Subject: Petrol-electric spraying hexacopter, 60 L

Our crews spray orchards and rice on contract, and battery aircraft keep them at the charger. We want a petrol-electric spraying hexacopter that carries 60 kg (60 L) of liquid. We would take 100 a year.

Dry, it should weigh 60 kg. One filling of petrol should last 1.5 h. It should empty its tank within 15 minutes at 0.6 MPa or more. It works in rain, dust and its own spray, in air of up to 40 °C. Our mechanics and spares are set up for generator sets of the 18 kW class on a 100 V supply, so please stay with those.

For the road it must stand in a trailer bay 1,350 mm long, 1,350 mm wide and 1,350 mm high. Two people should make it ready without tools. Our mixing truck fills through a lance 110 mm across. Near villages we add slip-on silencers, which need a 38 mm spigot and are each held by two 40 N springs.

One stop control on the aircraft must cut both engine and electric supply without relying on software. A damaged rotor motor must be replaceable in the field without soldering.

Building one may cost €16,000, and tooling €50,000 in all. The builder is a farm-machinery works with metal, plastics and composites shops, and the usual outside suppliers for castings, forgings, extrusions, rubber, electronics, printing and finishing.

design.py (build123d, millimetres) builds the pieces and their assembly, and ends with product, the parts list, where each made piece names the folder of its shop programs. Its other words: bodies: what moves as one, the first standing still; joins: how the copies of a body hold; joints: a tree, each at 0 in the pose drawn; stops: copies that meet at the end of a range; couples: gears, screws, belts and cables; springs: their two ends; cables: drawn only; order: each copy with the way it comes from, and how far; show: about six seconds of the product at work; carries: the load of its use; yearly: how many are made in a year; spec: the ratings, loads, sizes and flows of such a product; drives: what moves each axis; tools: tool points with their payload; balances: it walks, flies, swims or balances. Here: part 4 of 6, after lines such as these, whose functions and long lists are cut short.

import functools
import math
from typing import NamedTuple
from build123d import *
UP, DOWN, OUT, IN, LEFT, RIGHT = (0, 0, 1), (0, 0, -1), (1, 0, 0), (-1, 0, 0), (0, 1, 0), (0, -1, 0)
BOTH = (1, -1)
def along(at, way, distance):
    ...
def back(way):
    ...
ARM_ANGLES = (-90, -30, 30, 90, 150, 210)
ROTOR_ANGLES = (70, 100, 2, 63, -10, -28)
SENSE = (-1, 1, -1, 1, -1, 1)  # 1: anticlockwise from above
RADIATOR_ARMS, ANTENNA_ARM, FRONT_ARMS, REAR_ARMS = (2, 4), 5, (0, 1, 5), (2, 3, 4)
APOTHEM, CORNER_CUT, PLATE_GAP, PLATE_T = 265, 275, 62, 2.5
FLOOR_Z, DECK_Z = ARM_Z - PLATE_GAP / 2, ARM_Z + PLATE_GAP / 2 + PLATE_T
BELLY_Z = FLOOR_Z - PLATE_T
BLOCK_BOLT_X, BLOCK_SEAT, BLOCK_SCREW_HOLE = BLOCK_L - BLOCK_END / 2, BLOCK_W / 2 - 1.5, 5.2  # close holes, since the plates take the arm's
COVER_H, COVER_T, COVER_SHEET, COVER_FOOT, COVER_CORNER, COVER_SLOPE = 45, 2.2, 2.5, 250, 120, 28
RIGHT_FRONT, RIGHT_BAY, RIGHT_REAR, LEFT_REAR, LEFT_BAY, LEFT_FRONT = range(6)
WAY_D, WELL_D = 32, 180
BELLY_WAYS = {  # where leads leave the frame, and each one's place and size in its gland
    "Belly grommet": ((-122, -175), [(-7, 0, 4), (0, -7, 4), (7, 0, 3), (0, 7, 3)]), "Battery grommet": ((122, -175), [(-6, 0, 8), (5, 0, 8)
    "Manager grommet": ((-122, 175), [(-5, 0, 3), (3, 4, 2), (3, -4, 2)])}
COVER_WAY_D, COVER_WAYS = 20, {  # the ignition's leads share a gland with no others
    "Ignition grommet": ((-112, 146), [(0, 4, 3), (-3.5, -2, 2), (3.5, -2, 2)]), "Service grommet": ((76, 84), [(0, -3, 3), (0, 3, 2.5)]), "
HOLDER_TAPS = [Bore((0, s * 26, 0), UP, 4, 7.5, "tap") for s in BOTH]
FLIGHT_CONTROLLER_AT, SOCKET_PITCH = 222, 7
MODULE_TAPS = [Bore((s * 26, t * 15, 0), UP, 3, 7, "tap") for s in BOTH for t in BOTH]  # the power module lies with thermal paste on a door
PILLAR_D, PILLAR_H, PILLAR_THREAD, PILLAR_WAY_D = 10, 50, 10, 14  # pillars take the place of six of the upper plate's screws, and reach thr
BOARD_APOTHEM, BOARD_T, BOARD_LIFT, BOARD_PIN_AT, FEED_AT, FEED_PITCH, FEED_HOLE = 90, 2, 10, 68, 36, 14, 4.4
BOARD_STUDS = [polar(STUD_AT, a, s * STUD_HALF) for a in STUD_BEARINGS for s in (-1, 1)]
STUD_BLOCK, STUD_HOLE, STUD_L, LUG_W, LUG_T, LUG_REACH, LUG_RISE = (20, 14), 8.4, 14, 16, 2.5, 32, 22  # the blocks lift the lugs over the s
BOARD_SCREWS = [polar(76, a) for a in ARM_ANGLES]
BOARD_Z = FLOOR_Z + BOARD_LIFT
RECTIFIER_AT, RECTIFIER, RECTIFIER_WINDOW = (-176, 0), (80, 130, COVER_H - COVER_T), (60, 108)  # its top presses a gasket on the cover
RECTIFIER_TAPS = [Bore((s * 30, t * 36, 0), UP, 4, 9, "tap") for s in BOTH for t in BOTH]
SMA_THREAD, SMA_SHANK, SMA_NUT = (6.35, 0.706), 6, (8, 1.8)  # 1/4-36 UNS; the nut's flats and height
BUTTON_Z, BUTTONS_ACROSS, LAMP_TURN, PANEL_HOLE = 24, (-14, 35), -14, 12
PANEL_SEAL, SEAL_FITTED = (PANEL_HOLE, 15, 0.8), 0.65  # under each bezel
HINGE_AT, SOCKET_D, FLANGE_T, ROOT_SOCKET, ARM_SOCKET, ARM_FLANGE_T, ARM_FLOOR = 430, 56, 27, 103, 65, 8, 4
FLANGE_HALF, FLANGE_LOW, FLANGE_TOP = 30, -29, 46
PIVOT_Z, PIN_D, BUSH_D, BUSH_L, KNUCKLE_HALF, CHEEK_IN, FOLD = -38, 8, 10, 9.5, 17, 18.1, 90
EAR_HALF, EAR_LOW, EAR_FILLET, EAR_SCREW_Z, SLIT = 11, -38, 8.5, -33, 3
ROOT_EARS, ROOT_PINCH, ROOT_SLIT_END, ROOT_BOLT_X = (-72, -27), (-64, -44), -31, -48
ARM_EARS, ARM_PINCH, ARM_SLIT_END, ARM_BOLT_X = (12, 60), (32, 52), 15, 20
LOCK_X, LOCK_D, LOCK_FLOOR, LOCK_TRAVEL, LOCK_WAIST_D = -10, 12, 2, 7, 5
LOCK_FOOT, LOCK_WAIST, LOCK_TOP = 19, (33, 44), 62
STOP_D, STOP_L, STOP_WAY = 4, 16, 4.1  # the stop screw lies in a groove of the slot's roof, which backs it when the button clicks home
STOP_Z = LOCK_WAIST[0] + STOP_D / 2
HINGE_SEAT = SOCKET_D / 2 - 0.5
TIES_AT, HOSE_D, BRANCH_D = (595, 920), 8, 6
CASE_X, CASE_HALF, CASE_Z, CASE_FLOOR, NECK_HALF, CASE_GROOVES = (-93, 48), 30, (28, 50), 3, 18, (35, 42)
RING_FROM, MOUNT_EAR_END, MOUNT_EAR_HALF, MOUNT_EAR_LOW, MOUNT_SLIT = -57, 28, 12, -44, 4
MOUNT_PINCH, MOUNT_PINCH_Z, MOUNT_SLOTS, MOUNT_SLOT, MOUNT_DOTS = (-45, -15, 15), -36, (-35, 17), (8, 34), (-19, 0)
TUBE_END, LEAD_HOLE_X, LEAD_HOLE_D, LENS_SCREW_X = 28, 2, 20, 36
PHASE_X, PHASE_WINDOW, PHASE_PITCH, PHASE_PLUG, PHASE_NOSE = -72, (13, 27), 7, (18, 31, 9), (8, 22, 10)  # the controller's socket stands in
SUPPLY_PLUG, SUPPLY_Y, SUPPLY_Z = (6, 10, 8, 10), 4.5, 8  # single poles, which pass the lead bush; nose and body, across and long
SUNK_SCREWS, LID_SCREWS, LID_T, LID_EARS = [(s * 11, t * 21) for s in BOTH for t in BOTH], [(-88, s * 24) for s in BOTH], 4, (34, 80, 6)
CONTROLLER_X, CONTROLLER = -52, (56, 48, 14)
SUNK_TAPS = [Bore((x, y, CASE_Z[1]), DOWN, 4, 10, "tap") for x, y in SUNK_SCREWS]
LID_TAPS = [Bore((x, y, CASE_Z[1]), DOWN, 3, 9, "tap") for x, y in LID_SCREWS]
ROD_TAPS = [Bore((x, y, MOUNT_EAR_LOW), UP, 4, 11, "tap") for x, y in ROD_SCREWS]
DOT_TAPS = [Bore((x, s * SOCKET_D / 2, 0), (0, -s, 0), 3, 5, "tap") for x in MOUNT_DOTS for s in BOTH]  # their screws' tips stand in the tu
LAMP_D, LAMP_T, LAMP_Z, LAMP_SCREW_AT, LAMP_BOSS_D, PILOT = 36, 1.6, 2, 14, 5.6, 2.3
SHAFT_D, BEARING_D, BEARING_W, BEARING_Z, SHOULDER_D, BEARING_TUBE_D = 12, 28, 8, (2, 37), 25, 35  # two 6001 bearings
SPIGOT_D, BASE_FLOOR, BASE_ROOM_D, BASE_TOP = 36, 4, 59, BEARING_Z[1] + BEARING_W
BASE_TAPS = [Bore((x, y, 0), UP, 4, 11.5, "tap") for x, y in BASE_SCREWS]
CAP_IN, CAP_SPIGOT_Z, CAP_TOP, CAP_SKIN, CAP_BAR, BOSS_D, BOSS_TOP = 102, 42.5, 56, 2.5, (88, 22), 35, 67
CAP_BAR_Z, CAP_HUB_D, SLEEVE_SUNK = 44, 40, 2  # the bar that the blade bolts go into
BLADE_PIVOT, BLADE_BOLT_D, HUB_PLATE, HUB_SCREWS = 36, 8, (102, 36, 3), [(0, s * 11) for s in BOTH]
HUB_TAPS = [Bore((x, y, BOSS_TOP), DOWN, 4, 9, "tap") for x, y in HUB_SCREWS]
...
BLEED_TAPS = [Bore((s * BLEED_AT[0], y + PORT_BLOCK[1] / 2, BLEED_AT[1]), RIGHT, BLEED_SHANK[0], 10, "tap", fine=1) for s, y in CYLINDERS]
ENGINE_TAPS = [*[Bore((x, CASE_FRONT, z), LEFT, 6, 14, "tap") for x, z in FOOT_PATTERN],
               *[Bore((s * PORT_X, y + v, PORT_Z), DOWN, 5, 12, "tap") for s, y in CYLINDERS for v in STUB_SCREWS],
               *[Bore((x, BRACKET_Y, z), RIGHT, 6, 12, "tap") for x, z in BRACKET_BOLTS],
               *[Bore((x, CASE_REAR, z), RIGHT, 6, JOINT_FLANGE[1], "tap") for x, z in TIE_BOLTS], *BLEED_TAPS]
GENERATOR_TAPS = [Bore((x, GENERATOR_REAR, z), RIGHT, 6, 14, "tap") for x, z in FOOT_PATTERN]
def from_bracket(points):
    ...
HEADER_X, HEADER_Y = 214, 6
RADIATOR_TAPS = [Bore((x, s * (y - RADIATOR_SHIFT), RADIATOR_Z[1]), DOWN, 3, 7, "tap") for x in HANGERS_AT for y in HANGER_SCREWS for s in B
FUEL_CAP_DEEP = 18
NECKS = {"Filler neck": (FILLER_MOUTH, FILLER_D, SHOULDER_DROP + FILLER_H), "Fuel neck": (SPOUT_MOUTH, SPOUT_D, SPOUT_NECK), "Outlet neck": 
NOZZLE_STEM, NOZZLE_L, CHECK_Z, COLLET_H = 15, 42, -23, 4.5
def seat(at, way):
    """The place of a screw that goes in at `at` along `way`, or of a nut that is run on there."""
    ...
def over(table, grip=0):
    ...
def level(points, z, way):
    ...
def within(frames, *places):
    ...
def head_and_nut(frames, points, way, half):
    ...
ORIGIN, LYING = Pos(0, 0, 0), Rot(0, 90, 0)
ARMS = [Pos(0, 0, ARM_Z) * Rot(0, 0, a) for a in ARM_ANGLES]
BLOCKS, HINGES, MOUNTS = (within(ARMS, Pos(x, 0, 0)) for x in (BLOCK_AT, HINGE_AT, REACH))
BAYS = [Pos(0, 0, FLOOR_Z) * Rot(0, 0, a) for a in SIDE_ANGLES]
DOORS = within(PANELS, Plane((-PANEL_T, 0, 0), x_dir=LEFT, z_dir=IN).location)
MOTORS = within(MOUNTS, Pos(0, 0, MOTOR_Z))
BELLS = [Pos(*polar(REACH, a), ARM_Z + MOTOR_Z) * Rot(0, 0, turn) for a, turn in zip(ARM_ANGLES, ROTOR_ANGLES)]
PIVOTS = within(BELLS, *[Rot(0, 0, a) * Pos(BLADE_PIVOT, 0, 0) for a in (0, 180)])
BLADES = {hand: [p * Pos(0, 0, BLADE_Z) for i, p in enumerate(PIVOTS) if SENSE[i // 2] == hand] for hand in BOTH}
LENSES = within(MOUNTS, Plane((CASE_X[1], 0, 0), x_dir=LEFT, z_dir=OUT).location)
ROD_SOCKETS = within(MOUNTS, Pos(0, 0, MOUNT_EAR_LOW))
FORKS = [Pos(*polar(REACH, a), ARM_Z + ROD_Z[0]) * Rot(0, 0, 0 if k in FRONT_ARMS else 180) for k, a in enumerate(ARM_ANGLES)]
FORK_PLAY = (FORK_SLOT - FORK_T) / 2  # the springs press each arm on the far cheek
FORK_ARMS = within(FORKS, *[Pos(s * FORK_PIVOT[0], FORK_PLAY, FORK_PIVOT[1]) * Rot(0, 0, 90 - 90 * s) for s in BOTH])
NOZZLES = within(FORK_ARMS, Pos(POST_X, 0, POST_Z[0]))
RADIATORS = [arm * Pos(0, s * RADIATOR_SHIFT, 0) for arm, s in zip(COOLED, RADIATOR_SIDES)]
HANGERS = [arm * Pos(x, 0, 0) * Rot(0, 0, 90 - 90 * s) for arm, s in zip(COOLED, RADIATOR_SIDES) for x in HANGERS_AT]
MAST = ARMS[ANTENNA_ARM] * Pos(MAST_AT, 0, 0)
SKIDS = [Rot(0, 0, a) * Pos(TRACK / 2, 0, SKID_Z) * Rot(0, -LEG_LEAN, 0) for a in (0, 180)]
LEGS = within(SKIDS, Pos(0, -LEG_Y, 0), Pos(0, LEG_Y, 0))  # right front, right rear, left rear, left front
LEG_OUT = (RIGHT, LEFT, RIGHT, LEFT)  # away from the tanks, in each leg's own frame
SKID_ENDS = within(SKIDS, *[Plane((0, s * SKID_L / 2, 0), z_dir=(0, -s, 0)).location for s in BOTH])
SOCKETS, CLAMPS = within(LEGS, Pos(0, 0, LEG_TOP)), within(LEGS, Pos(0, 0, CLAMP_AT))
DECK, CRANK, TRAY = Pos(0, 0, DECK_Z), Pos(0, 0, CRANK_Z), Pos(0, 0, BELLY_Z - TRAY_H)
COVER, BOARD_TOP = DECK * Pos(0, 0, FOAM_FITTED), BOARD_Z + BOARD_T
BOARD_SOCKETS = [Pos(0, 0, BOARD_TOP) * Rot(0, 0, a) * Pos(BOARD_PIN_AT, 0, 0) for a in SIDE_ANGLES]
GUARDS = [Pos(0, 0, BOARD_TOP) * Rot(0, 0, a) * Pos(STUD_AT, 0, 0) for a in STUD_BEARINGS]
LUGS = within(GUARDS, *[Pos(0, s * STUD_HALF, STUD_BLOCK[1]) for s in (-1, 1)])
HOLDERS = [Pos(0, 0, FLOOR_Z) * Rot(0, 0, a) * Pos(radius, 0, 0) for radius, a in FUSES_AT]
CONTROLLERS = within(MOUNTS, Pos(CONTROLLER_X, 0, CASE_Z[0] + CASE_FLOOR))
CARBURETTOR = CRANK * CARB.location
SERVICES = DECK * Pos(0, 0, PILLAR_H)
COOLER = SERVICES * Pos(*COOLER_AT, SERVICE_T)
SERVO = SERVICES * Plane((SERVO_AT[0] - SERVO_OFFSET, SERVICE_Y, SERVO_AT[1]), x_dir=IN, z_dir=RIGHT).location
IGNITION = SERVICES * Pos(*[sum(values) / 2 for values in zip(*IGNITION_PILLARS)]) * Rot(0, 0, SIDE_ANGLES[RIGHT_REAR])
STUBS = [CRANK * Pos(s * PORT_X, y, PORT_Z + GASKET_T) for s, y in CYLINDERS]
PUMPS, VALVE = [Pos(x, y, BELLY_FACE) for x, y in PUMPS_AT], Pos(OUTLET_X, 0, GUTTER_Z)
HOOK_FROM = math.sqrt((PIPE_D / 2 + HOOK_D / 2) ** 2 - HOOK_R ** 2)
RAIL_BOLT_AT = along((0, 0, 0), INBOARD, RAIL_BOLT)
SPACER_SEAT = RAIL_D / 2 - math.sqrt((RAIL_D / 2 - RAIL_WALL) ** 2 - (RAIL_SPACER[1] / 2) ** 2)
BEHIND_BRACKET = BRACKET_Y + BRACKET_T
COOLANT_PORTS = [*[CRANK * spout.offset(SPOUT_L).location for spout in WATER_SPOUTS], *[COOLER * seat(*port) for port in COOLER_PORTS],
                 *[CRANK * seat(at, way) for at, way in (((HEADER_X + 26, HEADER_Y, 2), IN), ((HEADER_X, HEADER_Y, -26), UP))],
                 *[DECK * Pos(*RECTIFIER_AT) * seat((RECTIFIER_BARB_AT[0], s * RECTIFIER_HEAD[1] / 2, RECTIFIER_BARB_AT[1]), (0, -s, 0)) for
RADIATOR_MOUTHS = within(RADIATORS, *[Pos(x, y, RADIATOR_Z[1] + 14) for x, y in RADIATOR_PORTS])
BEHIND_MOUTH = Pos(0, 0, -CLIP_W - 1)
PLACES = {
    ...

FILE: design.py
    "Battery coupling": [Pos(*COUPLING_AT)], "Battery fuse": [Pos(*FUSE_AT)], "Top screw": over(TOP_SEATS, INSERT_LIFT + FOOT_T),
    "Distribution board": [Pos(0, 0, BOARD_Z)], "Standoff": level(BOARD_SCREWS, FLOOR_Z, DOWN),
    "Standoff screw": level(BOARD_SCREWS, BELLY_Z, UP), "Board screw": level(BOARD_SCREWS, BOARD_TOP, DOWN),
    "Arm socket": BOARD_SOCKETS, "Arm plug": BOARD_SOCKETS, "Bus stud": [Pos(x, y, BOARD_TOP) for x, y in BOARD_STUDS], "Rectifier lug": LUGS[:2], "Battery lug": LUGS[2:],
    "Stud nut": within(LUGS, Pos(0, 0, LUG_T)), "Lug guard": GUARDS, "Arm fuse": HOLDERS[:-1], "Feed fuse": HOLDERS[-1:], "Holder screw": level(HOLDER_SCREWS, BELLY_Z, UP),
    "Flight controller": [BAYS[RIGHT_BAY] * Pos(FLIGHT_CONTROLLER_AT, 0, 0) * Rot(0, 0, 90)], "Power module": [DOORS[RIGHT_REAR]], "Bus hub": [DOORS[LEFT_FRONT]],
    "Receiver": [DOORS[RIGHT_FRONT]], "Ignition module": [IGNITION],
    "Rectifier": [DECK * Pos(*RECTIFIER_AT)], "Rectifier screw": within([DECK * Pos(*RECTIFIER_AT)], *over(RECTIFIER_TAPS, PLATE_T)),
    **{name: within([COVER], *over([hole], SEAL_FITTED)) for name, hole in zip(("Start button", "Stop button", "Status lamp"), (*BUTTON_HOLES, LAMP_HOLE))},
    "Panel seal": within([COVER], *over([*BUTTON_HOLES, LAMP_HOLE], SEAL_FITTED - PANEL_SEAL[2])),
    "Panel nut": within([COVER], *[seat(along(h.at, h.way, COVER_T + 0.25 * (h is LAMP_HOLE)), back(h.way)) for h in (*BUTTON_HOLES, LAMP_HOLE)]),
    "Manifold": [Pos(x, y, BELLY_Z) * Rot(0, 0, 0 if x > 0 else 180) for x, y in MANIFOLDS_AT],
    "Manifold screw": level(MANIFOLD_SCREWS, BELLY_Z - FOOT_T, UP), "Manifold nut": level(MANIFOLD_SCREWS, FLOOR_Z, DOWN),

    "Root tube": within(BLOCKS, LYING), "Hinge root": HINGES, "Hinge arm": HINGES, "Arm tube": within(HINGES, Pos(ARM_FLOOR, 0, 0) * LYING),
    "Hinge pin": within(HINGES, seat((0, FLANGE_HALF, PIVOT_Z), LEFT)), "Pin clip": within(HINGES, Plane((0, FLANGE_HALF - PIN_GRIP, PIVOT_Z), x_dir=UP, z_dir=RIGHT).location),
    "Hinge bush": within(HINGES, *[seat((0, s * KNUCKLE_HALF, PIVOT_Z), (0, -s, 0)) for s in BOTH]),
    "Lock button": within(HINGES, Pos(LOCK_X, 0, 0)), "Lock spring": within(HINGES, Pos(LOCK_X, 0, LOCK_FLOOR)),
    "Stop screw": within(HINGES, seat((LOCK_X - LOCK_WAIST_D / 2 - STOP_L - 0.3, 0, STOP_Z), OUT)),
    "Root pinch screw": within(HINGES, *[seat((x, EAR_HALF - 0.5, EAR_SCREW_Z), RIGHT) for x in ROOT_PINCH]),
    "Arm pinch screw": within(HINGES, *[seat((x, EAR_HALF - 0.5, EAR_SCREW_Z), RIGHT) for x in ARM_PINCH]),
    "Cable tie": within(ARMS, *[Pos(x, 0, 0) for x in TIES_AT]), "Root liner": within(HINGES, Pos(-ARM_FLOOR, 0, 0)), "Arm liner": HINGES,
    "Motor mount": MOUNTS, "Mount pinch screw": within(MOUNTS, *[seat((x, MOUNT_EAR_HALF - 0.5, MOUNT_PINCH_Z), RIGHT) for x in MOUNT_PINCH]),
    "Speed controller": CONTROLLERS, "Supply plug": within(CONTROLLERS, *[seat((CONTROLLER[0] / 2, s * SUPPLY_Y, SUPPLY_Z), IN) for s in BOTH]),
    "Controller lid": within(MOUNTS, Pos(0, 0, CASE_Z[1])),
    "Mount lock screw": within(MOUNTS, *over(DOT_TAPS, HINGE_SEAT - SOCKET_D / 2)), "Lead bush": within(MOUNTS, Pos(LEAD_HOLE_X, 0, CASE_Z[0] + CASE_FLOOR)),
    "Phase plug": within(MOTORS, Pos(PHASE_X, 0, 0)), "Lid screw": within(MOUNTS, *over(LID_TAPS, LID_T)),
    "Sunk screw": within(MOUNTS, *over(SUNK_TAPS, LID_T - 0.12)), "Base screw": within(MOTORS, *over(BASE_TAPS, LID_T)),
    "Red lens": [LENSES[k] for k in FRONT_ARMS], "Green lens": [LENSES[k] for k in REAR_ARMS], "Lamp board": within(LENSES, Pos(0, 0, LAMP_Z) * Rot(0, 0, 90)),
    "Lamp screw": within(LENSES, *[seat((0, s * LAMP_SCREW_AT, LAMP_Z), UP) for s in BOTH]),
    "Lens screw": within(MOUNTS, *[seat((LENS_SCREW_X, s * HINGE_SEAT, 0), (0, -s, 0)) for s in BOTH]),
    "Motor base": MOTORS, "Stator": MOTORS, "Bearing outer ring": within(MOTORS, *[Pos(0, 0, z) for z in BEARING_Z]),
    "Bearing inner ring": within(BELLS, *[Pos(0, 0, z) for z in BEARING_Z]), "Bearing spacer": within(BELLS, Pos(0, 0, BEARING_Z[0] + BEARING_W)),
    "Motor shaft": BELLS, "Shim": within(BELLS, Pos(0, 0, BASE_TOP)), "Bell cap": BELLS, "Magnet ring": BELLS, "Hub plate": within(BELLS, Pos(0, 0, BOSS_TOP)),
    "Shaft screw": within(BELLS, Pos(0, 0, BOSS_TOP + HUB_PLATE[2])), "Hub screw": within(BELLS, *over(HUB_TAPS, HUB_PLATE[2])),
    "Blade washer": within(PIVOTS, Pos(0, 0, CAP_TOP)), "Blade sleeve": within(PIVOTS, Pos(0, 0, CAP_TOP - SLEEVE_SUNK)), "Blade spring": within(PIVOTS, Pos(0, 0, BLADE_Z + PAD_T)),

    "Blade bolt": within(PIVOTS, Pos(0, 0, BOSS_TOP + HUB_PLATE[2])), "Left blade": BLADES[1], "Right blade": BLADES[-1],
    "Rod socket": ROD_SOCKETS, "Rod socket screw": within(MOUNTS, *over(ROD_TAPS, ROD_FLANGE[2])), "Drop rod": within(MOUNTS, Pos(0, 0, ROD_Z[0])),
    "Fork hub": FORKS, "Hub pinch screw": within(FORKS, seat(along(HUB_PINCH_AT, OUT, HUB_EAR[0]), IN)), "Fork arm": FORK_ARMS,
    "Fork screw": within(FORKS, *over(FORK_TAPS, FORK_PIN_L)), "Post lock screw": within(FORK_ARMS, *over([POST_TAP], 1)),
    "Fork spring": within(FORKS, *[seat((s * FORK_PIVOT[0], FORK_PLAY - FORK_T / 2, FORK_PIVOT[1]), LEFT) for s in BOTH]),
    "Hose tee": FORKS, "Tee screw": within(FORKS, seat((0, ROD_BOSS_D / 2 + 4, TEE_SCREW_Z), RIGHT)),
    "Tee collet": within(FORKS, *[seat((s * 17, TEE_Y, TEE_Z), (-s, 0, 0)) for s in BOTH]), "Feed collet": within(FORKS, Pos(0, TEE_Y, TEE_Z + 20)),
    "Branch end": within(NOZZLES, Pos(0, 0, NOZZLE_STEM)), "Branch ferrule": within(NOZZLES, Pos(0, 0, NOZZLE_STEM + 1)),
    "Nozzle body": NOZZLES, "Nozzle cap": within(NOZZLES, Pos(0, 0, -NOZZLE_L)),
    "Radiator": RADIATORS, "Radiator hanger": HANGERS, "Hanger pinch screw": within(HANGERS, *over(HANGER_HOLES[2:3])), "Radiator screw": within(HANGERS, *over(HANGER_HOLES[:2])),
    "Radiator clip": within(RADIATOR_MOUTHS, BEHIND_MOUTH), "Coolant clip": within(COOLANT_PORTS, BEHIND_MOUTH),
    "Radiator hose end": within(RADIATOR_MOUTHS, Pos(0, 0, -HOSE_END)), "Coolant hose end": within(COOLANT_PORTS, Pos(0, 0, -HOSE_END)),
    "Sight clip": [CRANK * Pos(HEADER_X, HEADER_Y, z) for z in (18, 81)],
    "Hanger grommet": within(HANGERS, seat((HANGER_T / 2, 0, HANGER_WAY[0]), IN)),
    "Mast clamp": [MAST], "Mast pinch screw": within([MAST], *over(MAST_CLAMP_HOLES[2:3])), "Mast": [MAST * Pos(0, 0, MAST_Z[0])],
    "Mast screw": within([MAST], *over([MAST_TAP])),
    "Antenna dish": [MAST * Pos(0, 0, MAST_Z[1] - DISH_SOCKET)], "Antenna": [MAST * Pos(0, 0, MAST_Z[1] - DISH_SOCKET + DISH_H)],

    "Leg": within(LEGS, Pos(0, 0, LEG_INSET)), "Leg socket": SOCKETS, "Leg screw": within(SOCKETS, *over(LEG_SOCKET_TAPS, PLATE_T)),
    "Skid tee": LEGS, "Rail clamp": CLAMPS, "Skid": within(SKIDS, Pos(0, -SKID_TUBE_L / 2, 0) * Rot(-90, 0, 0)),
    "Skid foot": SKID_ENDS, "Skid sleeve": within(SKID_ENDS, Pos(0, 0, FOOT_L)),
    "Rail": [Pos(-RAIL_HALF, s * LEG_Y, RAIL_Z) * LYING for s in BOTH],
    "Clamp screw": [frame * seat(along((0, 0, z), out, -FITTING_D / 2 - CRADLE_T * (i < 2)), out) for i, (frame, out) in enumerate(zip(CLAMPS, LEG_OUT)) for z in CLAMP_BOLTS],
    "Clamp nut": [frame * seat(along((0, 0, z), out, FITTING_D / 2), back(out)) for frame, out in zip(CLAMPS, LEG_OUT) for z in CLAMP_BOLTS],
    "Spray tank": [ORIGIN], "Fuel tank": [ORIGIN], "Fuel cradle": [ORIGIN], "Fuel strap": [Pos(0, y, 0) for y in FUEL_STRAPS], "Tank insert": over(TANK_SEATS),
    "Fuel pad": [Plane((CLAMP_X, s * (CRADLE_HALF - CRADLE_T), RAIL_Z), x_dir=(-SIN, 0, COS), z_dir=(0, -s, 0)).location for s in BOTH],
    "Rail pad": [Pos(0, s * LEG_Y, RAIL_Z) for s in BOTH], "Rail spacer": over(RAIL_SEATS, INSERT_LIFT + SPACER_SEAT),
    "Tank screw": over(RAIL_SEATS, INSERT_LIFT + SPACER_SEAT + RAIL_SPACER[2]), "Belly screw": over(BELLY_SEATS, INSERT_LIFT + FOOT_T),
    "Filler cap": [FILLER.location], "Fuel cap": [SPOUT.location * Pos(0, 0, SPOUT_NECK - FUEL_CAP_DEEP)], "Fuel pickup": over([FUEL_PICKUP]),
    "Tank bush": over([FUEL_PICKUP]),
    "Filler neck": [FILLER.offset(-SHOULDER_DROP).location], "Fuel neck": [SPOUT.location], "Outlet neck": over([TANK_OUTLET]),
    "Pump": PUMPS, "Pump rotor": within(PUMPS, Pos(0, 0, -36)), "Radar": [Pos(*RADAR_AT)], "Flow meter": [Plane(METER_AT, x_dir=OUT, z_dir=RIGHT).location],
    "Outlet valve": [VALVE], "Valve lever": [VALVE],

    "Engine post": level(POSTS_AT, DECK_Z, DOWN), "Post screw": level(POSTS_AT, DECK_Z - PLATE_T, UP), "Rubber mount": level(POSTS_AT, DECK_Z + POST_H, DOWN),
    "Engine foot": [Pos(x, y, FOOT_Z) * Rot(0, 0, 0 if x > 0 else 180) for x, y in POSTS_AT], "Mount screw": level(POSTS_AT, FOOT_Z + FOOT_PAD, DOWN),
    "Foot screw": within([CRANK], *over(ENGINE_TAPS[:4] + GENERATOR_TAPS, ENGINE_FOOT_T)),
    **{name: [CRANK] for name in ("Engine", "Crankshaft", "Generator", "Generator rotor", "Overflow bottle", "Bottle cap", "Coolant filler", "Pressure cap", "Sight hose",
                                  "Coolant tee")},
    "Pickup": [CRANK, CRANK * Pos(-102, 0, 0)], "Plug cap": [CRANK * Pos(s * CYLINDER_END, y, 0) * Rot(0, 0, 90 - 90 * s) for s, y in CYLINDERS],
    "Carburettor": [CARBURETTOR], "Throttle lever": [CARBURETTOR * Pos(0, 0, THROTTLE_AT)], "Air filter": [CARBURETTOR * Pos(0, 0, CARB_L)],
    "Tie bolt": [CRANK * seat((x, GENERATOR_REAR - TIE_SUNK, z), RIGHT) for x, z in TIE_BOLTS], "Exhaust gasket": within(STUBS, Pos(0, 0, -GASKET_T)),
    "Exhaust stub": STUBS, "Exhaust pipe": within(STUBS, Pos(0, 0, STUB_H)), "Exhaust collar": within(STUBS, Pos(0, 0, STUB_H + PIPE_L - COLLAR_L)),
    "Spring hook": within(STUBS, *[Rot(0, 0, a) * Pos(HOOK_FROM, 0, STUB_H + HOOK_Z - HOOK_BEND) for a in (0, 180)]),
    "Exhaust screw": within(STUBS, *over(STUB_HOLES)), "Bleed ring": within([CRANK], *over(BLEED_TAPS)), "Bleed screw": within([CRANK], *over(BLEED_TAPS, BLEED_RING[2])),
    "Header bracket": [CRANK * Plane.XZ.offset(-BEHIND_BRACKET).location], "Bracket screw": [CRANK * seat((x, BEHIND_BRACKET, z), RIGHT) for x, z in BRACKET_BOLTS],
    "Header screw": [CRANK * seat((x, BEHIND_BRACKET, z), RIGHT) for x, z in BOTTLE_SCREWS + FILLER_SCREWS],
    "Service bracket": [SERVICES], "Coolant pump": [COOLER], "Service screw": within([COOLER], *over(COOLER_TAPS, SERVICE_T)),
    "Servo": [SERVO], "Servo horn": [SERVO * Rot(0, 0, 180 + THROTTLE_SWING / 2)], "Servo screw": within([SERVICES], *over(SERVICE_TAPS[:-1], 2.5)),
    "Cable stop": [SERVICES * Plane(SERVICE_TAPS[-1].at, x_dir=OUT, z_dir=RIGHT).location],
}
for fitting, frames, point, way, half in (
        ("Block", BLOCKS, (BLOCK_BOLT_X, 0, 0), RIGHT, BLOCK_SEAT), ("Root", HINGES, (ROOT_BOLT_X, 0, 0), RIGHT, HINGE_SEAT), ("Arm", HINGES, (ARM_BOLT_X, 0, 0), RIGHT, HINGE_SEAT),
        ("Rod", ROD_SOCKETS, (0, 0, ROD_BOLT_Z), RIGHT, 12), ("Socket", SOCKETS, (0, 0, LEG_SOCKET_BOLT), RIGHT, FITTING_SEAT),
        ("Tee", LEGS, (0, 0, TEE_BOLT_Z), RIGHT, FITTING_SEAT), ("Skid", LEGS, (0, 0, 0), IN, FITTING_SEAT), ("Rail", CLAMPS, RAIL_BOLT_AT, back(PLUMB), 15)):
    PLACES[f"{fitting} bolt"], PLACES[f"{fitting} nut"] = head_and_nut(frames, [point], way, half)

CAP_SCREWS = {
    "Root pinch screw": (4, 20), "Arm pinch screw": (4, 20), "Mount pinch screw": (4, 20), "Base screw": (4, 12), "Rod socket screw": (4, 16), "Hub pinch screw": (3, 14),
    "Hanger pinch screw": (3, 18), "Radiator screw": (3, 14), "Mast pinch screw": (3, 16), "Leg screw": (5, 12), "Clamp screw": (5, 60), "Tank screw": (5, 35),
    "Belly screw": (5, 12), "Top screw": (5, 12), "Mount screw": (8, 20), "Tie bolt": (6, 120), "Foot screw": (6, 35), "Exhaust screw": (5, 14), "Bracket screw": (6, 20), "Block bolt": (5, 70), "Tee screw": (3, 10),
    "Root bolt": (5, 65), "Arm bolt": (5, 65), "Socket bolt": (4, 50), "Tee bolt": (4, 50), "Skid bolt": (4, 50)}
BUTTON_SCREWS = {
    "Lower block screw": (5, 10), "Upper block screw": (5, 10), "Pillar screw": (5, 12), "Holder screw": (4, 8), "Module screw": (3, 8), "Panel screw": (3, 8), "Cover screw": (3, 12), "Tray screw": (4, 10),
    "Standoff screw": (4, 8), "Board screw": (4, 6), "Mount lock screw": (3, 6), "Post lock screw": (3, 5),
    "Rectifier screw": (4, 10), "Manifold screw": (4, 12), "Lid screw": (3, 10), "Shaft screw": (6, 16), "Hub screw": (4, 10), "Post screw": (8, 16),
    "Service screw": (4, 10), "Header screw": (4, 16), "Servo screw": (4, 8), "Rod bolt": (3, 30), "Rail bolt": (4, 40)}
NUTS = {"Tray nut": 4, "Manifold nut": 4, "Block nut": 5, "Root nut": 5, "Arm nut": 5, "Rod nut": 3, "Socket nut": 4, "Tee nut": 4, "Skid nut": 4, "Rail nut": 4, "Clamp nut": 5,
        "Stud nut": 8}


def copies(name, piece):
    return [place * piece for place in PLACES[name]]


def fasteners(name):
    return copies(name, make_lock_nut(NUTS[name]) if name in NUTS else make_cap_screw(*CAP_SCREWS[name]) if name in CAP_SCREWS else make_button_screw(*BUTTON_SCREWS[name]))


# What each piece is

SILVER, NYLON, STEEL, BLACK_STEEL, TANK_WHITE = "anodised aluminium", "black plastic", "stainless steel", "#2a2b2e stainless steel", "#e6e5e2 plastic"
BLACK, CARBON, SLATE, JET = (f"{colour} {SILVER}" for colour in ("#24272c", "#2b2e34", "#34383f", "#141517"))
ALU, SHEET_ALU, HARD_ALU, STAINLESS = "aluminium 6061-T6", "aluminium 5052-H32", "aluminium 7075-T6", "stainless steel 304"


def made(material, finish, *names, **more):
    return {name: {"folder": name.lower().replace(" ", "_"), "material": material, "finish": finish, **more} for name in names}


def unit(title, parts, **more):
    """parts: each piece's name, and its material, finish, grams and threads."""
    return {name: {"bought": title, "material": material, "finish": finish, "grams": grams, **({"threads": threads[0]} if threads else {}), **more}
            for name, (material, finish, grams, *threads) in parts.items()}


def thread(male, d, pitch, start, end):
    return {"male": male, "d": d, "pitch": pitch, "from": list(start), "to": list(end)}


def tapped(table):
    return [thread(False, h.d, h.pitch, h.at, along(h.at, h.way, h.depth)) for h in table]


FILLER_PITCH, CAP_PITCH, PANEL_THREAD = 6, 3, [thread(True, PANEL_HOLE, 1, (0, 0, 0), (0, 0, -14))]
PIECES = {
    **made(HARD_ALU, CARBON, "Lower plate", "Upper plate", "Root tube", "Arm tube"), **made(HARD_ALU, BLACK, "Hub plate", "Hinge root", "Hinge arm"), **made(HARD_ALU, JET, "Mast", "Leg"),
    **made(SHEET_ALU, SLATE, "Side panel", "Converter panel", "Battery tray", "Service bracket"), **made(SHEET_ALU, SILVER, "Fuel cradle"),
    **made(ALU, JET, "Drop rod", "Skid", "Rail", "Skid tee", "Rail clamp", "Rod socket", "Fork hub"),
    **made(ALU, BLACK, "Root block", "Radiator hanger", "Mast clamp", "Engine post", "Header bracket"),
    **made(ALU, SILVER, "Motor mount", "Controller lid", "Motor base", "Bell cap", "Leg socket", "Engine foot"), **made(ALU, "aluminium", "Bearing spacer"),
    **made("ABS", "#34383f plastic", "Root fairing", "Cover"), **made("ASA", NYLON, "Antenna dish"),
    **made("PA6-GF30", NYLON, "Fork arm"), **made("PA12", "white plastic", "Lug guard"),
    **made("stainless steel 420", STEEL, "Hinge pin", "Lock button"), **made("stainless steel 303", STEEL, "Motor shaft"), **made(STAINLESS, STEEL, "Lock spring"),
    **made(STAINLESS, "#57524e paint", "Exhaust stub", "Exhaust pipe", "Exhaust collar", "Spring hook"),
    **made("PC", "#ff4a40 plastic", "Red lens", folder="lens"), **made("PC", "#8fe8bc plastic", "Green lens", folder="lens"),
    **made("foam", "black rubber", "Skid sleeve", "Cover gasket", "Rectifier gasket", "Pack pad"), **made("rubber NBR", "black rubber", "Skid foot", "Fuel pad"), **made("FR4", "green", "Distribution board", "Lamp board"),
    **made("HDPE", TANK_WHITE, "Spray tank", "Fuel tank"),
    **{name: {"bought": f"spin-weld tank neck, {d} mm cap thread", "material": "HDPE", "finish": TANK_WHITE,
              "threads": [thread(True, d, FILLER_PITCH if d == FILLER_D else CAP_PITCH, (0, 0, 0), (0, 0, high))]} for name, (_, d, high) in NECKS.items()},
    **{name: {"bought": f"ISO4762 M{d}x{length}" + (" A4-80" if name == "Root pinch screw" else ""),
              "finish": BLACK_STEEL if "pinch" in name or "socket" in name or "Clamp" in name else STEEL} for name, (d, length) in CAP_SCREWS.items()},
    **{name: {"bought": f"ISO7380 M{d}x{length}", "finish": BLACK_STEEL if name in ("Mount lock screw", "Cover screw", "Rail bolt") else STEEL} for name, (d, length) in BUTTON_SCREWS.items()},
    **{name: {"bought": f"ISO10511 M{d}", "finish": BLACK_STEEL if name in ("Clamp nut", "Rail nut") else STEEL} for name, d in NUTS.items()},
    **{name: {"bought": title} for name, title in (
        ("Pin clip", "DIN6799 7"), ("Stop screw", f"ISO4026 M{STOP_D}x{STOP_L}"), ("Mast screw", "ISO4026 M3x5"), ("Clinch nut", "CLINCH M3"), ("Sunk screw", "ISO10642 M4x12"),
        ("Lamp screw", "TAPPING 2.9x9.5"), ("Bearing outer ring", "BEARING 6001"), ("Bearing inner ring", "BEARING 6001"))},
    "Lens screw": {"bought": "TAPPING 2.9x9.5", "finish": BLACK_STEEL},
    **unit("folding propeller blade 43 x 14 inch, carbon laminate, anticlockwise, 12 mm eye, 4,200 rpm", {"Left blade": ("carbon fibre", "#26272b plastic", 135)}),
    **unit("folding propeller blade 43 x 14 inch, carbon laminate, clockwise, 12 mm eye, 4,200 rpm", {"Right blade": ("carbon fibre", "#26272b plastic", 135)}),
    **unit("disc spring DIN 2093 C, 25 x 12.2 x 0.7, 600 N", {"Blade spring": ("stainless spring steel", STEEL, 2.05)}, flexible=True),
    **unit("five disc springs in series DIN 2093 B, 12.5 x 6.2 x 0.5, 294 N", {"Fork spring": ("stainless spring steel", STEEL, 1.8)}, flexible=True),
    **unit("stainless low-head shoulder screw, shank 6 x 17, M5", {"Fork screw": ("stainless steel", STEEL, 6.2, [thread(True, 5, 0.8, (0, 0, -FORK_PIN_L), (0, 0, -FORK_PIN_L - 6))])}),
    **{name: {"bought": f"blank membrane grommet for a {hole} mm hole, pierced for its leads", "material": "rubber NBR", "finish": "black rubber", "flexible": True}
       for hole, ways in ((WAY_D, BELLY_WAYS), (COVER_WAY_D, COVER_WAYS)) for name in ways},
    **unit("self-adhesive rubber edge tape 4 x 1", {"Root liner": ("rubber EPDM", "black rubber", 0.45)}, flexible=True),
    **unit("self-adhesive rubber edge tape 4 x 1", {"Arm liner": ("rubber EPDM", "black rubber", 0.45)}, flexible=True),
    **unit("flanged rubber cable bush 18 x 20 x 10", {"Lead bush": ("rubber NBR", "black rubber", 0.9)}, flexible=True),
    **unit("self-adhesive rubber strip 30 x 2, 360 long, punched for the tank's bosses", {"Rail pad": ("rubber EPDM", "black rubber", 24)}),
    **{name: {"bought": f"rubber grommet for a {hole} mm hole, {hole} x {bore}, {wall} mm panel", "material": "rubber NBR", "finish": "black rubber", "flexible": True}
       for name, (hole, bore, wall, *_) in GROMMETS.items()},
    **unit("flanged composite bush 8 x 10 x 9.5, flange 15", {"Hinge bush": ("mild steel strip with sintered bronze and PTFE lining", "tin-plated steel", 2.75)}),
    **unit("propeller pivot bolt, shank 8 x 15, M6, 12.9", {"Blade bolt": ("steel", "blackened steel", 13, [thread(True, 6, 1, (0, 0, -BLADE_SHANK), (0, 0, -BLADE_SHANK - BLADE_THREAD))])}),
    **unit("ptfe thrust washer 12.2 x 24 x 2", {"Blade washer": ("PTFE", "white plastic", 1.45)}),
    **unit("stainless spacer sleeve 8.1 x 12 x 13", {"Blade sleeve": ("stainless steel", STEEL, 6.3)}),
    **unit("shim ring 12 x 18 x 1, steel, DIN 988", {"Shim": ("steel", STEEL, 1.1)}),
    **unit("aluminium spacer 8 x 5.3 x 23", {"Rail spacer": ("aluminium", "aluminium", 1.8)}),
    **unit("brass board pillar M4 x 10, tapped through", {"Standoff": ("brass", "brass", 2.5, [thread(False, 4, 0.7, (0, 0, 0), (0, 0, BOARD_LIFT))])}),
    **unit("stainless pillar 10 x 50 with spanner flats, M5 stud and M5 hole", {"Pillar": ("stainless steel", STEEL, 30, [
        thread(True, 5, 0.8, (0, 0, 0), (0, 0, -PILLAR_THREAD)), thread(False, 5, 0.8, (0, 0, PILLAR_H), (0, 0, PILLAR_H - PILLAR_THREAD))])}),
    **unit("spin-weld tank boss 14 mm, flange 20, with a blind brass thread M5", {
        "Tank insert": ("HDPE", TANK_WHITE, 4.5, [thread(False, 5, 0.8, (0, 0, INSERT_LIFT), (0, 0, INSERT_LIFT - INSERT_L))])}),
    **unit("nylon hose strap 4.8 x 250, 220 N", {"Cable tie": ("nylon", NYLON, 1.3)}),
    **unit("hook-and-loop battery strap 25 x 800", {"Battery strap": ("fabric", "black fabric", 18)}),
    **unit("polyester lashing strap 25 x 1100 with a cam buckle", {"Fuel strap": ("fabric", "#e6e5e2 fabric", 36)}),
    **unit("frameless outrunner motor 100 x 24, 50 KV, 100 V, 9 N m at 47 A, 14 N m at 73 A", {"Stator": ("steel", "copper", 620), "Magnet ring": ("steel", "#1d2026 paint", 300)}),
    **unit("potted brushless speed controller for 24S, 130 V at most, 80 A, input limited to 72 A, with supply and phase sockets and 12 V lamp output", {"Speed controller": ("epoxy", NYLON, 95)}),
    **unit("sleeved single-pole bullet plug 5 mm, 80 A", {"Supply plug": ("PA6", "#f0a81e plastic", 2.5)}), **unit("sealed three-pole motor plug 80 A", {"Phase plug": ("PA6", "#b9b8b4 plastic", 12)}),
    **unit("diaphragm pump with brushless motor 48 V 120 W, 2.5 L/min at 0.69 MPa, push-in ports 12 mm", {"Pump": ("PA6", NYLON, 560), "Pump rotor": ("steel", STEEL, 125)}),
    **unit("liquid-cooled opposed twin-cylinder two-stroke petrol motor 340 cc 18 kW with diaphragm carburettor, filter and a bleed port in each jacket", {
        "Engine": ("aluminium", "#b9b8b4 paint", 5900, tapped(ENGINE_TAPS)), "Crankshaft": ("steel", "#b9a672 paint", 2300), "Pickup": ("epoxy", NYLON, 25),
        "Plug cap": ("silicone", STEEL, 45), "Carburettor": ("aluminium", "aluminium", 380), "Throttle lever": ("steel", STEEL, 25), "Air filter": ("rubber", "#3a3540 plastic", 110)}),
    **unit("permanent-magnet starter-generator 18 kW 100 V with its own fan, flanged to the engine", {
        "Generator": ("aluminium", "#2a2c30 paint", 3500, tapped(GENERATOR_TAPS)), "Generator rotor": ("steel", STEEL, 1100)}),
    **unit("rubber buffer mount 40 x 30 M8, stud 23 mm and tapped hole", {
        "Rubber mount": ("rubber and steel", "black rubber", 87, [thread(True, 8, 1.25, (0, 0, 0), (0, 0, -23)), thread(False, 8, 1.25, (0, 0, MOUNT_H), (0, 0, MOUNT_H - 8))])}),
    **unit("coolant overflow bottle 0.25 L", {"Overflow bottle": ("aluminium", "#30353d paint", 95, tapped(from_bracket(BOTTLE_SCREWS))), "Bottle cap": ("aluminium", "white paint", 14)}),
    **unit("coolant filler neck M24 x 1.5 with 18 mm barb", {"Coolant filler": ("aluminium", BLACK, 45, [
        *tapped(from_bracket(FILLER_SCREWS)), thread(False, 24, 1.5, (HEADER_X, HEADER_Y, 136), (HEADER_X, HEADER_Y, 126))])}),
    **unit("coolant pressure cap 1.1 bar", {"Pressure cap": ("steel", STEEL, 45, [thread(True, 24, 1.5, (HEADER_X, HEADER_Y, 136), (HEADER_X, HEADER_Y, 128))])}),
    **unit("translucent silicone hose 17 x 24", {"Sight hose": ("silicone", "#e0527a plastic", 20)}), **unit("barbed reducing tee 13, 13 and 18 mm", {"Coolant tee": ("PA6", NYLON, 18)}),
    **unit("stainless ear clip for 17 mm hose", {"Coolant clip": ("stainless steel", STEEL, 3)}), **unit("stainless ear clip for 24 mm hose", {"Sight clip": ("stainless steel", STEEL, 4)}),
    **unit("stainless ear clip for 17 mm hose", {"Radiator clip": ("stainless steel", STEEL, 3)}),
    **unit("silicone coolant hose 12.5 x 17, its end on a barb", {"Coolant hose end": ("silicone", "#1f5ad8 plastic", 1.3)}),
    **unit("silicone coolant hose 12.5 x 17, its end on a barb", {"Radiator hose end": ("silicone", "#d8202a plastic", 1.3)}),
    **unit("polyurethane hose 4 x 6, its end on a barb", {"Branch end": ("TPE", "#d9dad6 plastic", 0.2)}), **unit("stainless crimp ferrule for 6 mm hose", {"Branch ferrule": ("stainless steel", STEEL, 0.9)}),
    **unit("screw plug DIN908 M8x1, steel, hexagon socket 4", {"Bleed screw": ("mild steel S235", "zinc steel", 5.1, [thread(True, BLEED_SHANK[0], 1, (0, 0, 0), (0, 0, -BLEED_SHANK[1]))])}),
    **unit("flat sealing ring DIN 7603 8 x 11.5 x 1, copper, for M8", {"Bleed ring": ("copper, annealed", "copper", 0.45)}),
    **unit("mica exhaust gasket 60 x 24 x 1, two holes", {"Exhaust gasket": ("mica", "#8a8478 paint", 5)}),
    **unit("Bowden cable stop M4", {"Cable stop": ("brass", "nickel", 6, [thread(True, 4, 0.7, (0, 0, 0), (0, 0, -5))])}),
    **unit("brushless coolant pump 12 V 25 W", {"Coolant pump": ("PPS", "#6d7260 plastic", 190, tapped(COOLER_TAPS))}),
    **unit("digital throttle servo 40 x 20, 5 V, 2 N m", {"Servo": ("pa6, glass-filled", NYLON, 58.8), "Servo horn": ("pom", "white plastic", 3.2)}),
    **unit("brazed aluminium radiator 395 x 160 x 27", {"Radiator": ("aluminium", BLACK, 620, tapped(RADIATOR_TAPS))}),
    **unit("lithium-polymer pack 12S 50 V 6 Ah 75C with protection, thermistor and keyed sockets", {"Battery": ("lithium polymer", NYLON, 1480)}),
    **unit("AS150 single-pole battery plug 150 A, 250 A peak", {"Pack plug": ("PA6", "#f0a81e plastic", 9)}),
    **unit("sealed battery manager 24S with 250 A contactor, pre-charge, balancer, wake input, 5 V 2 A standby converter, and charge limit 12 A, 60 A for 1 s", {"Battery manager": ("aluminium", BLACK, 280)}),
    **unit("anti-spark battery plug pair 200 A with a mounting foot", {"Battery coupling": ("PA6", "#f0a81e plastic", 36)}),
    **unit("bolt-down fuse 200 A 150 V DC, breaking 20 kA, in a covered holder", {"Battery fuse": ("PA6", NYLON, 55)}),
    **{name: part for fuse, amps in (("Arm fuse", 80), ("Feed fuse", 10))
       for name, part in unit(f"bolt-down ceramic fuse {amps} A 150 V DC, breaking 20 kA, in a covered holder", {fuse: ("PA6", NYLON, 42, tapped(HOLDER_TAPS))}).items()},
    **unit("XT90PW board socket 90 A", {"Arm socket": ("PA6", "#f0a81e plastic", 8)}), **unit("XT90 plug 90 A", {"Arm plug": ("PA6", "#f0a81e plastic", 7)}),
    **unit("solder-in board stud M8 with spanner flats, 300 A", {"Bus stud": ("brass", "nickel", 34, [thread(True, 8, 1.25, (0, 0, STUD_BLOCK[1]), (0, 0, STUD_BLOCK[1] + STUD_L))])}),
    **unit("right-angled ring lug 35 mm2, M8", {"Rectifier lug": ("copper", "nickel", 14)}), **unit("ring lug 16 mm2, M8", {"Battery lug": ("copper", "nickel", 10)}),
    **unit("sealed SMA bulkhead socket", {"Aerial socket": ("brass", "brass", 5, [thread(True, *SMA_THREAD, (0, 0, 0), (0, 0, -SMA_SHANK))])}),
    **unit("SMA panel nut 1/4-36", {"Aerial nut": ("brass", "brass", 0.4, [thread(False, *SMA_THREAD, (0, 0, 0), (0, 0, SMA_NUT[1]))])}),
    **unit("flight controller 5 V 3 W with gyros, barometer, two supply inputs and 12 ports", {"Flight controller": ("aluminium", "aluminium", 85)}),

    **unit("baseplate-cooled power module 100 V (60 to 160 V) to 48 V 6 A, 12 V 6 A and 5 V 5 A", {"Power module": ("aluminium", BLACK, 190, tapped(MODULE_TAPS))}),
    **unit("CAN input and output node 5 V, 12 ports", {"Bus hub": ("ABS", NYLON, 30)}), **unit("radio receiver and video link 5 V 4 W with a kill output", {"Receiver": ("ABS", NYLON, 40)}),
    **unit("sealed and screened twin capacitor-discharge ignition module 12 V 15 W with three isolated stop inputs", {"Ignition module": ("aluminium", "aluminium", 140)}),
    **unit("liquid-cooled active rectifier, starter and governor 100 V 200 A, 130 V at most, with 250 A output fuse and overvoltage spark cut", {"Rectifier": ("aluminium", BLACK, 900, tapped(RECTIFIER_TAPS))}),
    **unit("sealed momentary metal push button 12 mm, 12 V 2 A", {"Start button": ("stainless steel", STEEL, 8, PANEL_THREAD)}),
    **unit("sealed latching two-pole metal push button 12 mm, 12 V 2 A", {"Stop button": ("stainless steel", STEEL, 8, PANEL_THREAD)}),
    **unit("green status lamp 12 mm, 5 V 0.5 W", {"Status lamp": ("PC", "#22e06a plastic", 5, PANEL_THREAD)}),
    **unit("flat rubber seal 12 x 15 x 0.8", {"Panel seal": ("rubber NBR", "black rubber", 0.07)}, flexible=True),
    **unit("panel nut M12 x 1", {"Panel nut": ("brass", "nickel", 1, [thread(False, PANEL_HOLE, 1, (0, 0, 0), (0, 0, 2))])}),
    **unit("satellite antenna with compass 5 V", {"Antenna": ("ABS", "white plastic", 40)}), **unit("height radar 24 GHz 5 V 2 W, sealed", {"Radar": ("PC", NYLON, 80)}),
    **unit("two-channel turbine flow meter 5 V, 10 bar, push-in ports 12 mm", {"Flow meter": ("acetal", NYLON, 85)}),
    **unit("push-in manifold 12 mm to 3 x 8 mm", {"Manifold": ("PBT", NYLON, 34)}),
    **unit("tank outlet with strainer and ball valve, 40 mm cap thread, two push-in ports 12 mm", {
        "Outlet valve": ("PP", "#d9d4cf plastic", 58, [thread(False, OUTLET_D, CAP_PITCH, (0, 0, -3), (0, 0, -OUTLET_L))]), "Valve lever": ("PP", "#1f52c8 plastic", 18)}),
    **unit("vented sprayer lid 160 mm with gasket", {"Filler cap": ("PP", "#e8261c plastic", 150, [thread(False, FILLER_D, FILLER_PITCH, (0, 0, 0), (0, 0, FILLER_H))])}),
    **unit("vented fuel cap 58 mm with FKM gasket", {"Fuel cap": ("HDPE", "#fb9410 plastic", 28, [thread(False, SPOUT_D, CAP_PITCH, (0, 0, 0), (0, 0, FUEL_CAP_DEEP))])}),
    **unit("push-in fuel tank bush for a 12 mm hole and an 8 mm tube", {"Tank bush": ("rubber NBR", "black rubber", 1.2)}),
    **unit("fuel dip tube 8 mm with filter and capacitive level sender 5 V", {"Fuel pickup": ("acetal", NYLON, 35)}),
    **unit("push-in tee 8 mm to 2 x 6 mm, 10 bar", {"Hose tee": ("PBT", NYLON, 10), "Tee collet": ("acetal", "#3a72e0 plastic", 0.4), "Feed collet": ("acetal", "#3a72e0 plastic", 0.6)}),
    **unit("anti-drip nozzle with 4 mm barb, quarter-turn cap and flat-fan tip, 0.42 L/min", {
        "Nozzle body": ("acetal", NYLON, 22, [thread(True, 10, 1, (0, 0, 0), (0, 0, NOZZLE_STEM))]), "Nozzle cap": ("acetal", "#12a06c plastic", 6)}),
}


# What moves as one, and what joins it

SIX = range(len(ARMS))


def every(*names):
    return [f"{name}-{i + 1}" for name in names for i in range(len(PLACES[name]))]


def share(k, *names, of=len(ARMS)):
    """The copies that belong to the k-th of `of` like groups."""
    return [copy for name in names for i, copy in enumerate(every(name)) if i * of // len(PLACES[name]) == k]


def one(k, name, of=len(ARMS)):
    return share(k, name, of=of)[0]


def lens_of(k):
    return f"Red lens-{FRONT_ARMS.index(k) + 1}" if k in FRONT_ARMS else f"Green lens-{REAR_ARMS.index(k) + 1}"


def panel_of(bay):
    return "Converter panel-1" if bay == RIGHT_REAR else f"Side panel-{bay + (bay < RIGHT_REAR)}"


def blades_of(k):
    return share(SENSE[:k].count(SENSE[k]), "Left blade" if SENSE[k] > 0 else "Right blade", of=3)


def cooling_of(k, *names):
    return share(RADIATOR_ARMS.index(k), *names, of=2) if k in RADIATOR_ARMS else []


def point(frame, *at):
    return tuple(round(v, 3) for v in (frame * Pos(*at)).position)


def heading(frame, way):
    return tuple(round(v, 6) for v in (frame * Pos(*way)).position - frame.position)


ARM_PIECES = ("Hinge arm", "Hinge bush", "Arm pinch screw", "Arm bolt", "Arm nut", "Arm tube", "Cable tie", "Motor mount", "Mount pinch screw", "Speed controller",
              "Controller lid", "Supply plug", "Phase plug", "Lead bush", "Mount lock screw", "Sunk screw", "Arm liner", "Feed collet",
              "Lid screw", "Base screw", "Lamp board", "Lamp screw", "Lens screw", "Motor base", "Stator", "Bearing outer ring", "Rod socket",
              "Rod socket screw", "Drop rod", "Rod bolt", "Rod nut", "Fork hub", "Hub pinch screw", "Fork screw", "Fork spring", "Hose tee", "Tee screw", "Tee collet")
ROTOR_PIECES = ("Bell cap", "Magnet ring", "Motor shaft", "Bearing inner ring", "Bearing spacer", "Shim", "Hub plate", "Shaft screw", "Hub screw", "Blade washer", "Blade sleeve",
                "Blade spring", "Blade bolt")
BODIES = {"frame": ["Lower plate-1"], "crank": every("Crankshaft", "Generator rotor"), "throttle": every("Throttle lever"), "servo horn": every("Servo horn"),
          "valve lever": every("Valve lever"), **{f"pump {i + 1}": [copy] for i, copy in enumerate(every("Pump rotor"))}}
BARBS = [f"{name}-1" for name in ("Engine", "Coolant pump", "Coolant tee", "Rectifier") for _ in BOTH]
JOINS = [
    *[["Spray tank-1", insert, "weld"] for insert in every("Tank insert")],  # spun in
    ["Flight controller-1", "Lower plate-1", "glue"], ["Bus hub-1", panel_of(LEFT_FRONT), "glue"], ["Receiver-1", panel_of(RIGHT_FRONT), "glue"],  # on damping foam tape, which peels off
    *[[nut, panel_of(i // 4), "press"] for i, nut in enumerate(every("Clinch nut"))],
    *[[*pair, "press"] for pair in zip(every("Coolant hose end"), BARBS)], *[[*pair, "clamp"] for pair in zip(every("Coolant clip"), every("Coolant hose end"))],
    *[[clip, "Sight hose-1", "clamp"] for clip in every("Sight clip")],
    *[[*pair, how] for a, b, how in (("Branch end", "Nozzle body", "press"), ("Branch ferrule", "Branch end", "crimp"), ("Radiator clip", "Radiator hose end", "clamp"))
      for pair in zip(every(a), every(b))],
    *[[copy, "Distribution board-1", "solder"] for copy in every("Arm socket", "Bus stud")],
    *[[a, b, "press"] for a, b in zip(every("Arm plug"), every("Arm socket"))],  # plugged by hand, and held by the sprung contacts
    *[[copy, one(i // 2, "Battery", 2), "press"] for i, copy in enumerate(every("Pack plug"))],
    *[[copy, one(i // 2, "Skid", 2), "press"] for name in ("Skid foot", "Skid sleeve") for i, copy in enumerate(every(name))],
    *[[copy, "Battery strap-1", "tie"] for copy in every("Battery", "Battery tray")],  # closed by hook and loop
    *[[copy, strap, "tie"] for copy in every("Fuel tank", "Fuel cradle") for strap in every("Fuel strap")],
    *[[*pair, "glue"] for pair in zip(every("Rail pad"), every("Rail"))], *[[copy, "Fuel cradle-1", "glue"] for copy in every("Fuel pad")], ["Pack pad-1", "Battery-1", "glue"],
    ["Filler neck-1", "Spray tank-1", "weld"], ["Outlet neck-1", "Spray tank-1", "weld"], ["Fuel neck-1", "Fuel tank-1", "weld"],  # spun on
    ["Sight hose-1", "Coolant filler-1", "press"], ["Sight hose-1", "Coolant tee-1", "press"],
    *[[copy, one(i // 2, "Hose tee"), "press"] for i, copy in enumerate(every("Tee collet"))],
    ["Fuel pickup-1", "Tank bush-1", "press"], ["Tank bush-1", "Fuel tank-1", "snap"],
    *[[copy, "Lower plate-1", "snap"] for copy in every(*BELLY_WAYS)], *[[copy, "Upper plate-1", "snap"] for copy in every("Deck grommet")],
    *[[copy, "Cover-1", "snap"] for copy in every("Mount grommet", "Pillar grommet", "Aerial grommet", *COVER_WAYS)],
    ["Cover gasket-1", "Upper plate-1", "glue"], ["Rectifier gasket-1", "Rectifier-1", "glue"],
    *[[*pair, "snap"] for pair in zip(every("Hanger grommet"), every("Radiator hanger"))],
    ["Generator rotor-1", "Crankshaft-1", "press"],  # and keyed
    ["Mast clamp-1", one(ANTENNA_ARM, "Hinge root"), "clamp"], ["Antenna dish-1", "Mast-1", "glue"], ["Antenna-1", "Antenna dish-1", "glue"],
    *[[copy, one(i, "Exhaust pipe", 2), "weld"] for i in range(2) for copy in share(i, "Exhaust stub", "Exhaust collar", "Spring hook", of=2)]]  # TIG
JOINTS = [
    {"name": "crank", "type": "hinge", "on": "frame", "moves": "crank", "at": (0, 0, CRANK_Z), "axis": LEFT},
    {"name": "throttle servo", "type": "hinge", "on": "frame", "moves": "servo horn", "at": point(SERVO, 0, 0, 0), "axis": LEFT, "range": [0, THROTTLE_SWING]},
    {"name": "throttle", "type": "hinge", "on": "frame", "moves": "throttle", "at": point(CARBURETTOR, 0, 0, THROTTLE_AT), "axis": heading(CARBURETTOR, IN), "range": [0, THROTTLE_SWING]},
    {"name": "outlet valve", "type": "hinge", "on": "frame", "moves": "valve lever", "at": point(VALVE, 0, 0, 0), "axis": UP, "range": [0, 90],
     "holds_by": ["Valve lever-1", "Outlet valve-1"]},
    *[{"name": f"pump {i + 1}", "type": "hinge", "on": "frame", "moves": f"pump {i + 1}", "at": point(frame, 0, 0, 0), "axis": OUT} for i, frame in enumerate(PLACES["Pump rotor"])]]
DRIVES = [
    {"joint": "crank", "by": ["Engine-1", "Crankshaft-1"], "rated": 25, "peak": 29, "speed": 42000},
    {"joint": "throttle servo", "by": ["Servo-1", "Servo horn-1"], "rated": 0.6, "peak": 2, "speed": 300},
    *[{"joint": f"pump {i + 1}", "by": share(i, "Pump", "Pump rotor", of=2), "rated": 0.3, "peak": 0.6, "speed": 18000} for i in range(2)]]
STOPS, SPRINGS, STOWED = [], [], {}
# An arm is lifted a little, its lock button is pressed, and it is lowered by hand onto its heel; raised again, it clicks home
BLADES_STOWED = 82
for k in SIX:
    n, arm, rotor = k + 1, f"arm {k + 1}", f"rotor {k + 1}"
    BODIES[arm] = [*share(k, *ARM_PIECES), lens_of(k), *cooling_of(k, "Radiator", "Radiator hanger", "Hanger grommet", "Hanger pinch screw", "Radiator screw", "Radiator clip", "Radiator hose end")]
    BODIES[rotor], BODIES[f"lock {n}"] = share(k, *ROTOR_PIECES), share(k, "Lock button")
    halves = share(k, "Hinge root", "Hinge arm")
    stowed = {f"lock {n}": LOCK_TRAVEL, rotor: (ARM_ANGLES[k] + 90 - ROTOR_ANGLES[k]) % 360, f"blade {n}a": BLADES_STOWED, f"blade {n}b": -BLADES_STOWED}
    for side, sign, i in zip("ab", BOTH, (2 * k, 2 * k + 1)):
        blade, fork, fork_arm = f"blade {n}{side}", f"fork {n}{side}", one(i, "Fork arm", 12)
        BODIES[blade], BODIES[fork] = [blades_of(k)[i % 2]], share(i, "Fork arm", "Nozzle body", "Nozzle cap", "Branch end", "Branch ferrule", "Post lock screw", of=12)
        JOINTS += [{"name": blade, "type": "hinge", "on": rotor, "moves": blade, "at": point(PIVOTS[i], 0, 0, CAP_TOP), "axis": UP, "range": [-BLADE_SWING, BLADE_SWING],
                    "holds_by": [one(i, "Blade spring", 12), *BODIES[blade]]},
                   {"name": fork, "type": "hinge", "on": arm, "moves": fork, "at": point(FORK_ARMS[i], 0, 0, 0), "axis": heading(FORK_ARMS[i], LEFT), "range": [0, FORK_SWING],
                    "holds_by": [one(i, "Fork spring", 12), fork_arm]}]
        STOPS += [{"joint": fork, "at": at, "between": [fork_arm, one(k, "Fork hub")]} for at in (0, FORK_SWING)]
        if abs(point(FORK_ARMS[i], POST_X, 0, 0)[0]) > abs(point(FORKS[k], 0, 0, 0)[0]) > 1:
            stowed[fork] = FORK_SWING  # so that the outer nozzle clears the skid
    STOWED.update(stowed)
    JOINTS += [
        {"name": f"fold {n}", "type": "hinge", "on": "frame", "moves": arm, "at": point(HINGES[k], 0, 0, PIVOT_Z), "axis": heading(ARMS[k], LEFT), "range": [0, FOLD],
         "after": stowed, "holds_by": share(k, "Lock button", "Hinge arm")},
        {"name": f"lock {n}", "type": "slide", "on": "frame", "moves": f"lock {n}", "at": point(HINGES[k], LOCK_X, 0, LOCK_TOP), "axis": DOWN, "range": [0, LOCK_TRAVEL]},
        {"name": rotor, "type": "hinge", "on": arm, "moves": rotor, "at": point(MOTORS[k], 0, 0, 0), "axis": UP}]
    STOPS += [*[{"joint": f"fold {n}", "at": at, "between": halves} for at in (0, FOLD)],
              *[{"joint": f"lock {n}", "at": at, "between": share(k, "Lock button", "Stop screw")} for at in (0, LOCK_TRAVEL)]]
    SPRINGS.append({"copy": one(k, "Lock spring"), "from": ["frame", point(HINGES[k], LOCK_X, 0, LOCK_FLOOR)], "to": [f"lock {n}", point(HINGES[k], LOCK_X, 0, LOCK_FOOT)]})
    DRIVES.append({"joint": rotor, "by": share(k, "Stator", "Magnet ring"), "rated": 9, "peak": 14, "speed": 22800})
    JOINS += [[*share(k, a, b), how] for a, b, how in (
        ("Root tube", "Root block", "glue"), ("Root fairing", "Root tube", "glue"), ("Hinge root", "Root tube", "clamp"), ("Hinge arm", "Arm tube", "clamp"),
        ("Motor mount", "Arm tube", "clamp"), ("Speed controller", "Motor mount", "glue"), ("Stator", "Motor base", "glue"), ("Magnet ring", "Bell cap", "glue"),
        ("Drop rod", "Rod socket", "glue"), ("Fork hub", "Drop rod", "clamp"), ("Root liner", "Hinge root", "glue"), ("Arm liner", "Hinge arm", "glue"),
        ("Lead bush", "Motor mount", "glue"), ("Phase plug", "Speed controller", "press"), ("Feed collet", "Hose tee", "press"))]
    JOINS += [[copy, one(k, on), how] for name, on, how in (
        ("Hinge bush", "Hinge arm", "press"), ("Bearing outer ring", "Motor base", "press"), ("Bearing inner ring", "Motor shaft", "press"), ("Cable tie", "Arm tube", "tie"),
        ("Supply plug", "Speed controller", "press"))
        for copy in share(k, name)]  # the outer rings also get retaining compound
    JOINS += [[copy, one(k, "Arm tube"), "clamp"] for copy in cooling_of(k, "Radiator hanger")]
    JOINS += [[copy, *cooling_of(k, "Radiator"), "press"] for copy in cooling_of(k, "Radiator hose end")]


# Order of assembly. Every screw in a metal thread gets thread lock, and every nut has a nylon ring


def put(parts, way=None, travel=40, frame=ORIGIN):
    return {"put": parts, **({"from": heading(frame, way), "travel": travel} if way else {})}


def group(name, *steps):
    return {"group": name, "steps": list(steps)}


def run_in(parts, travel=0):
    """Steps for screws, nuts and the like, each along its own axis; those that come the same way go in together."""
    ways = {}
    for copy in parts:
        name, _, number = copy.rpartition("-")
        length = {**CAP_SCREWS, **BUTTON_SCREWS}.get(name, (0, 12))[1]
        ways.setdefault((heading(PLACES[name][int(number) - 1], UP), travel or length + 2), []).append(copy)
    return [{"put": alike, "from": way, "travel": far} for (way, far), alike in ways.items()]
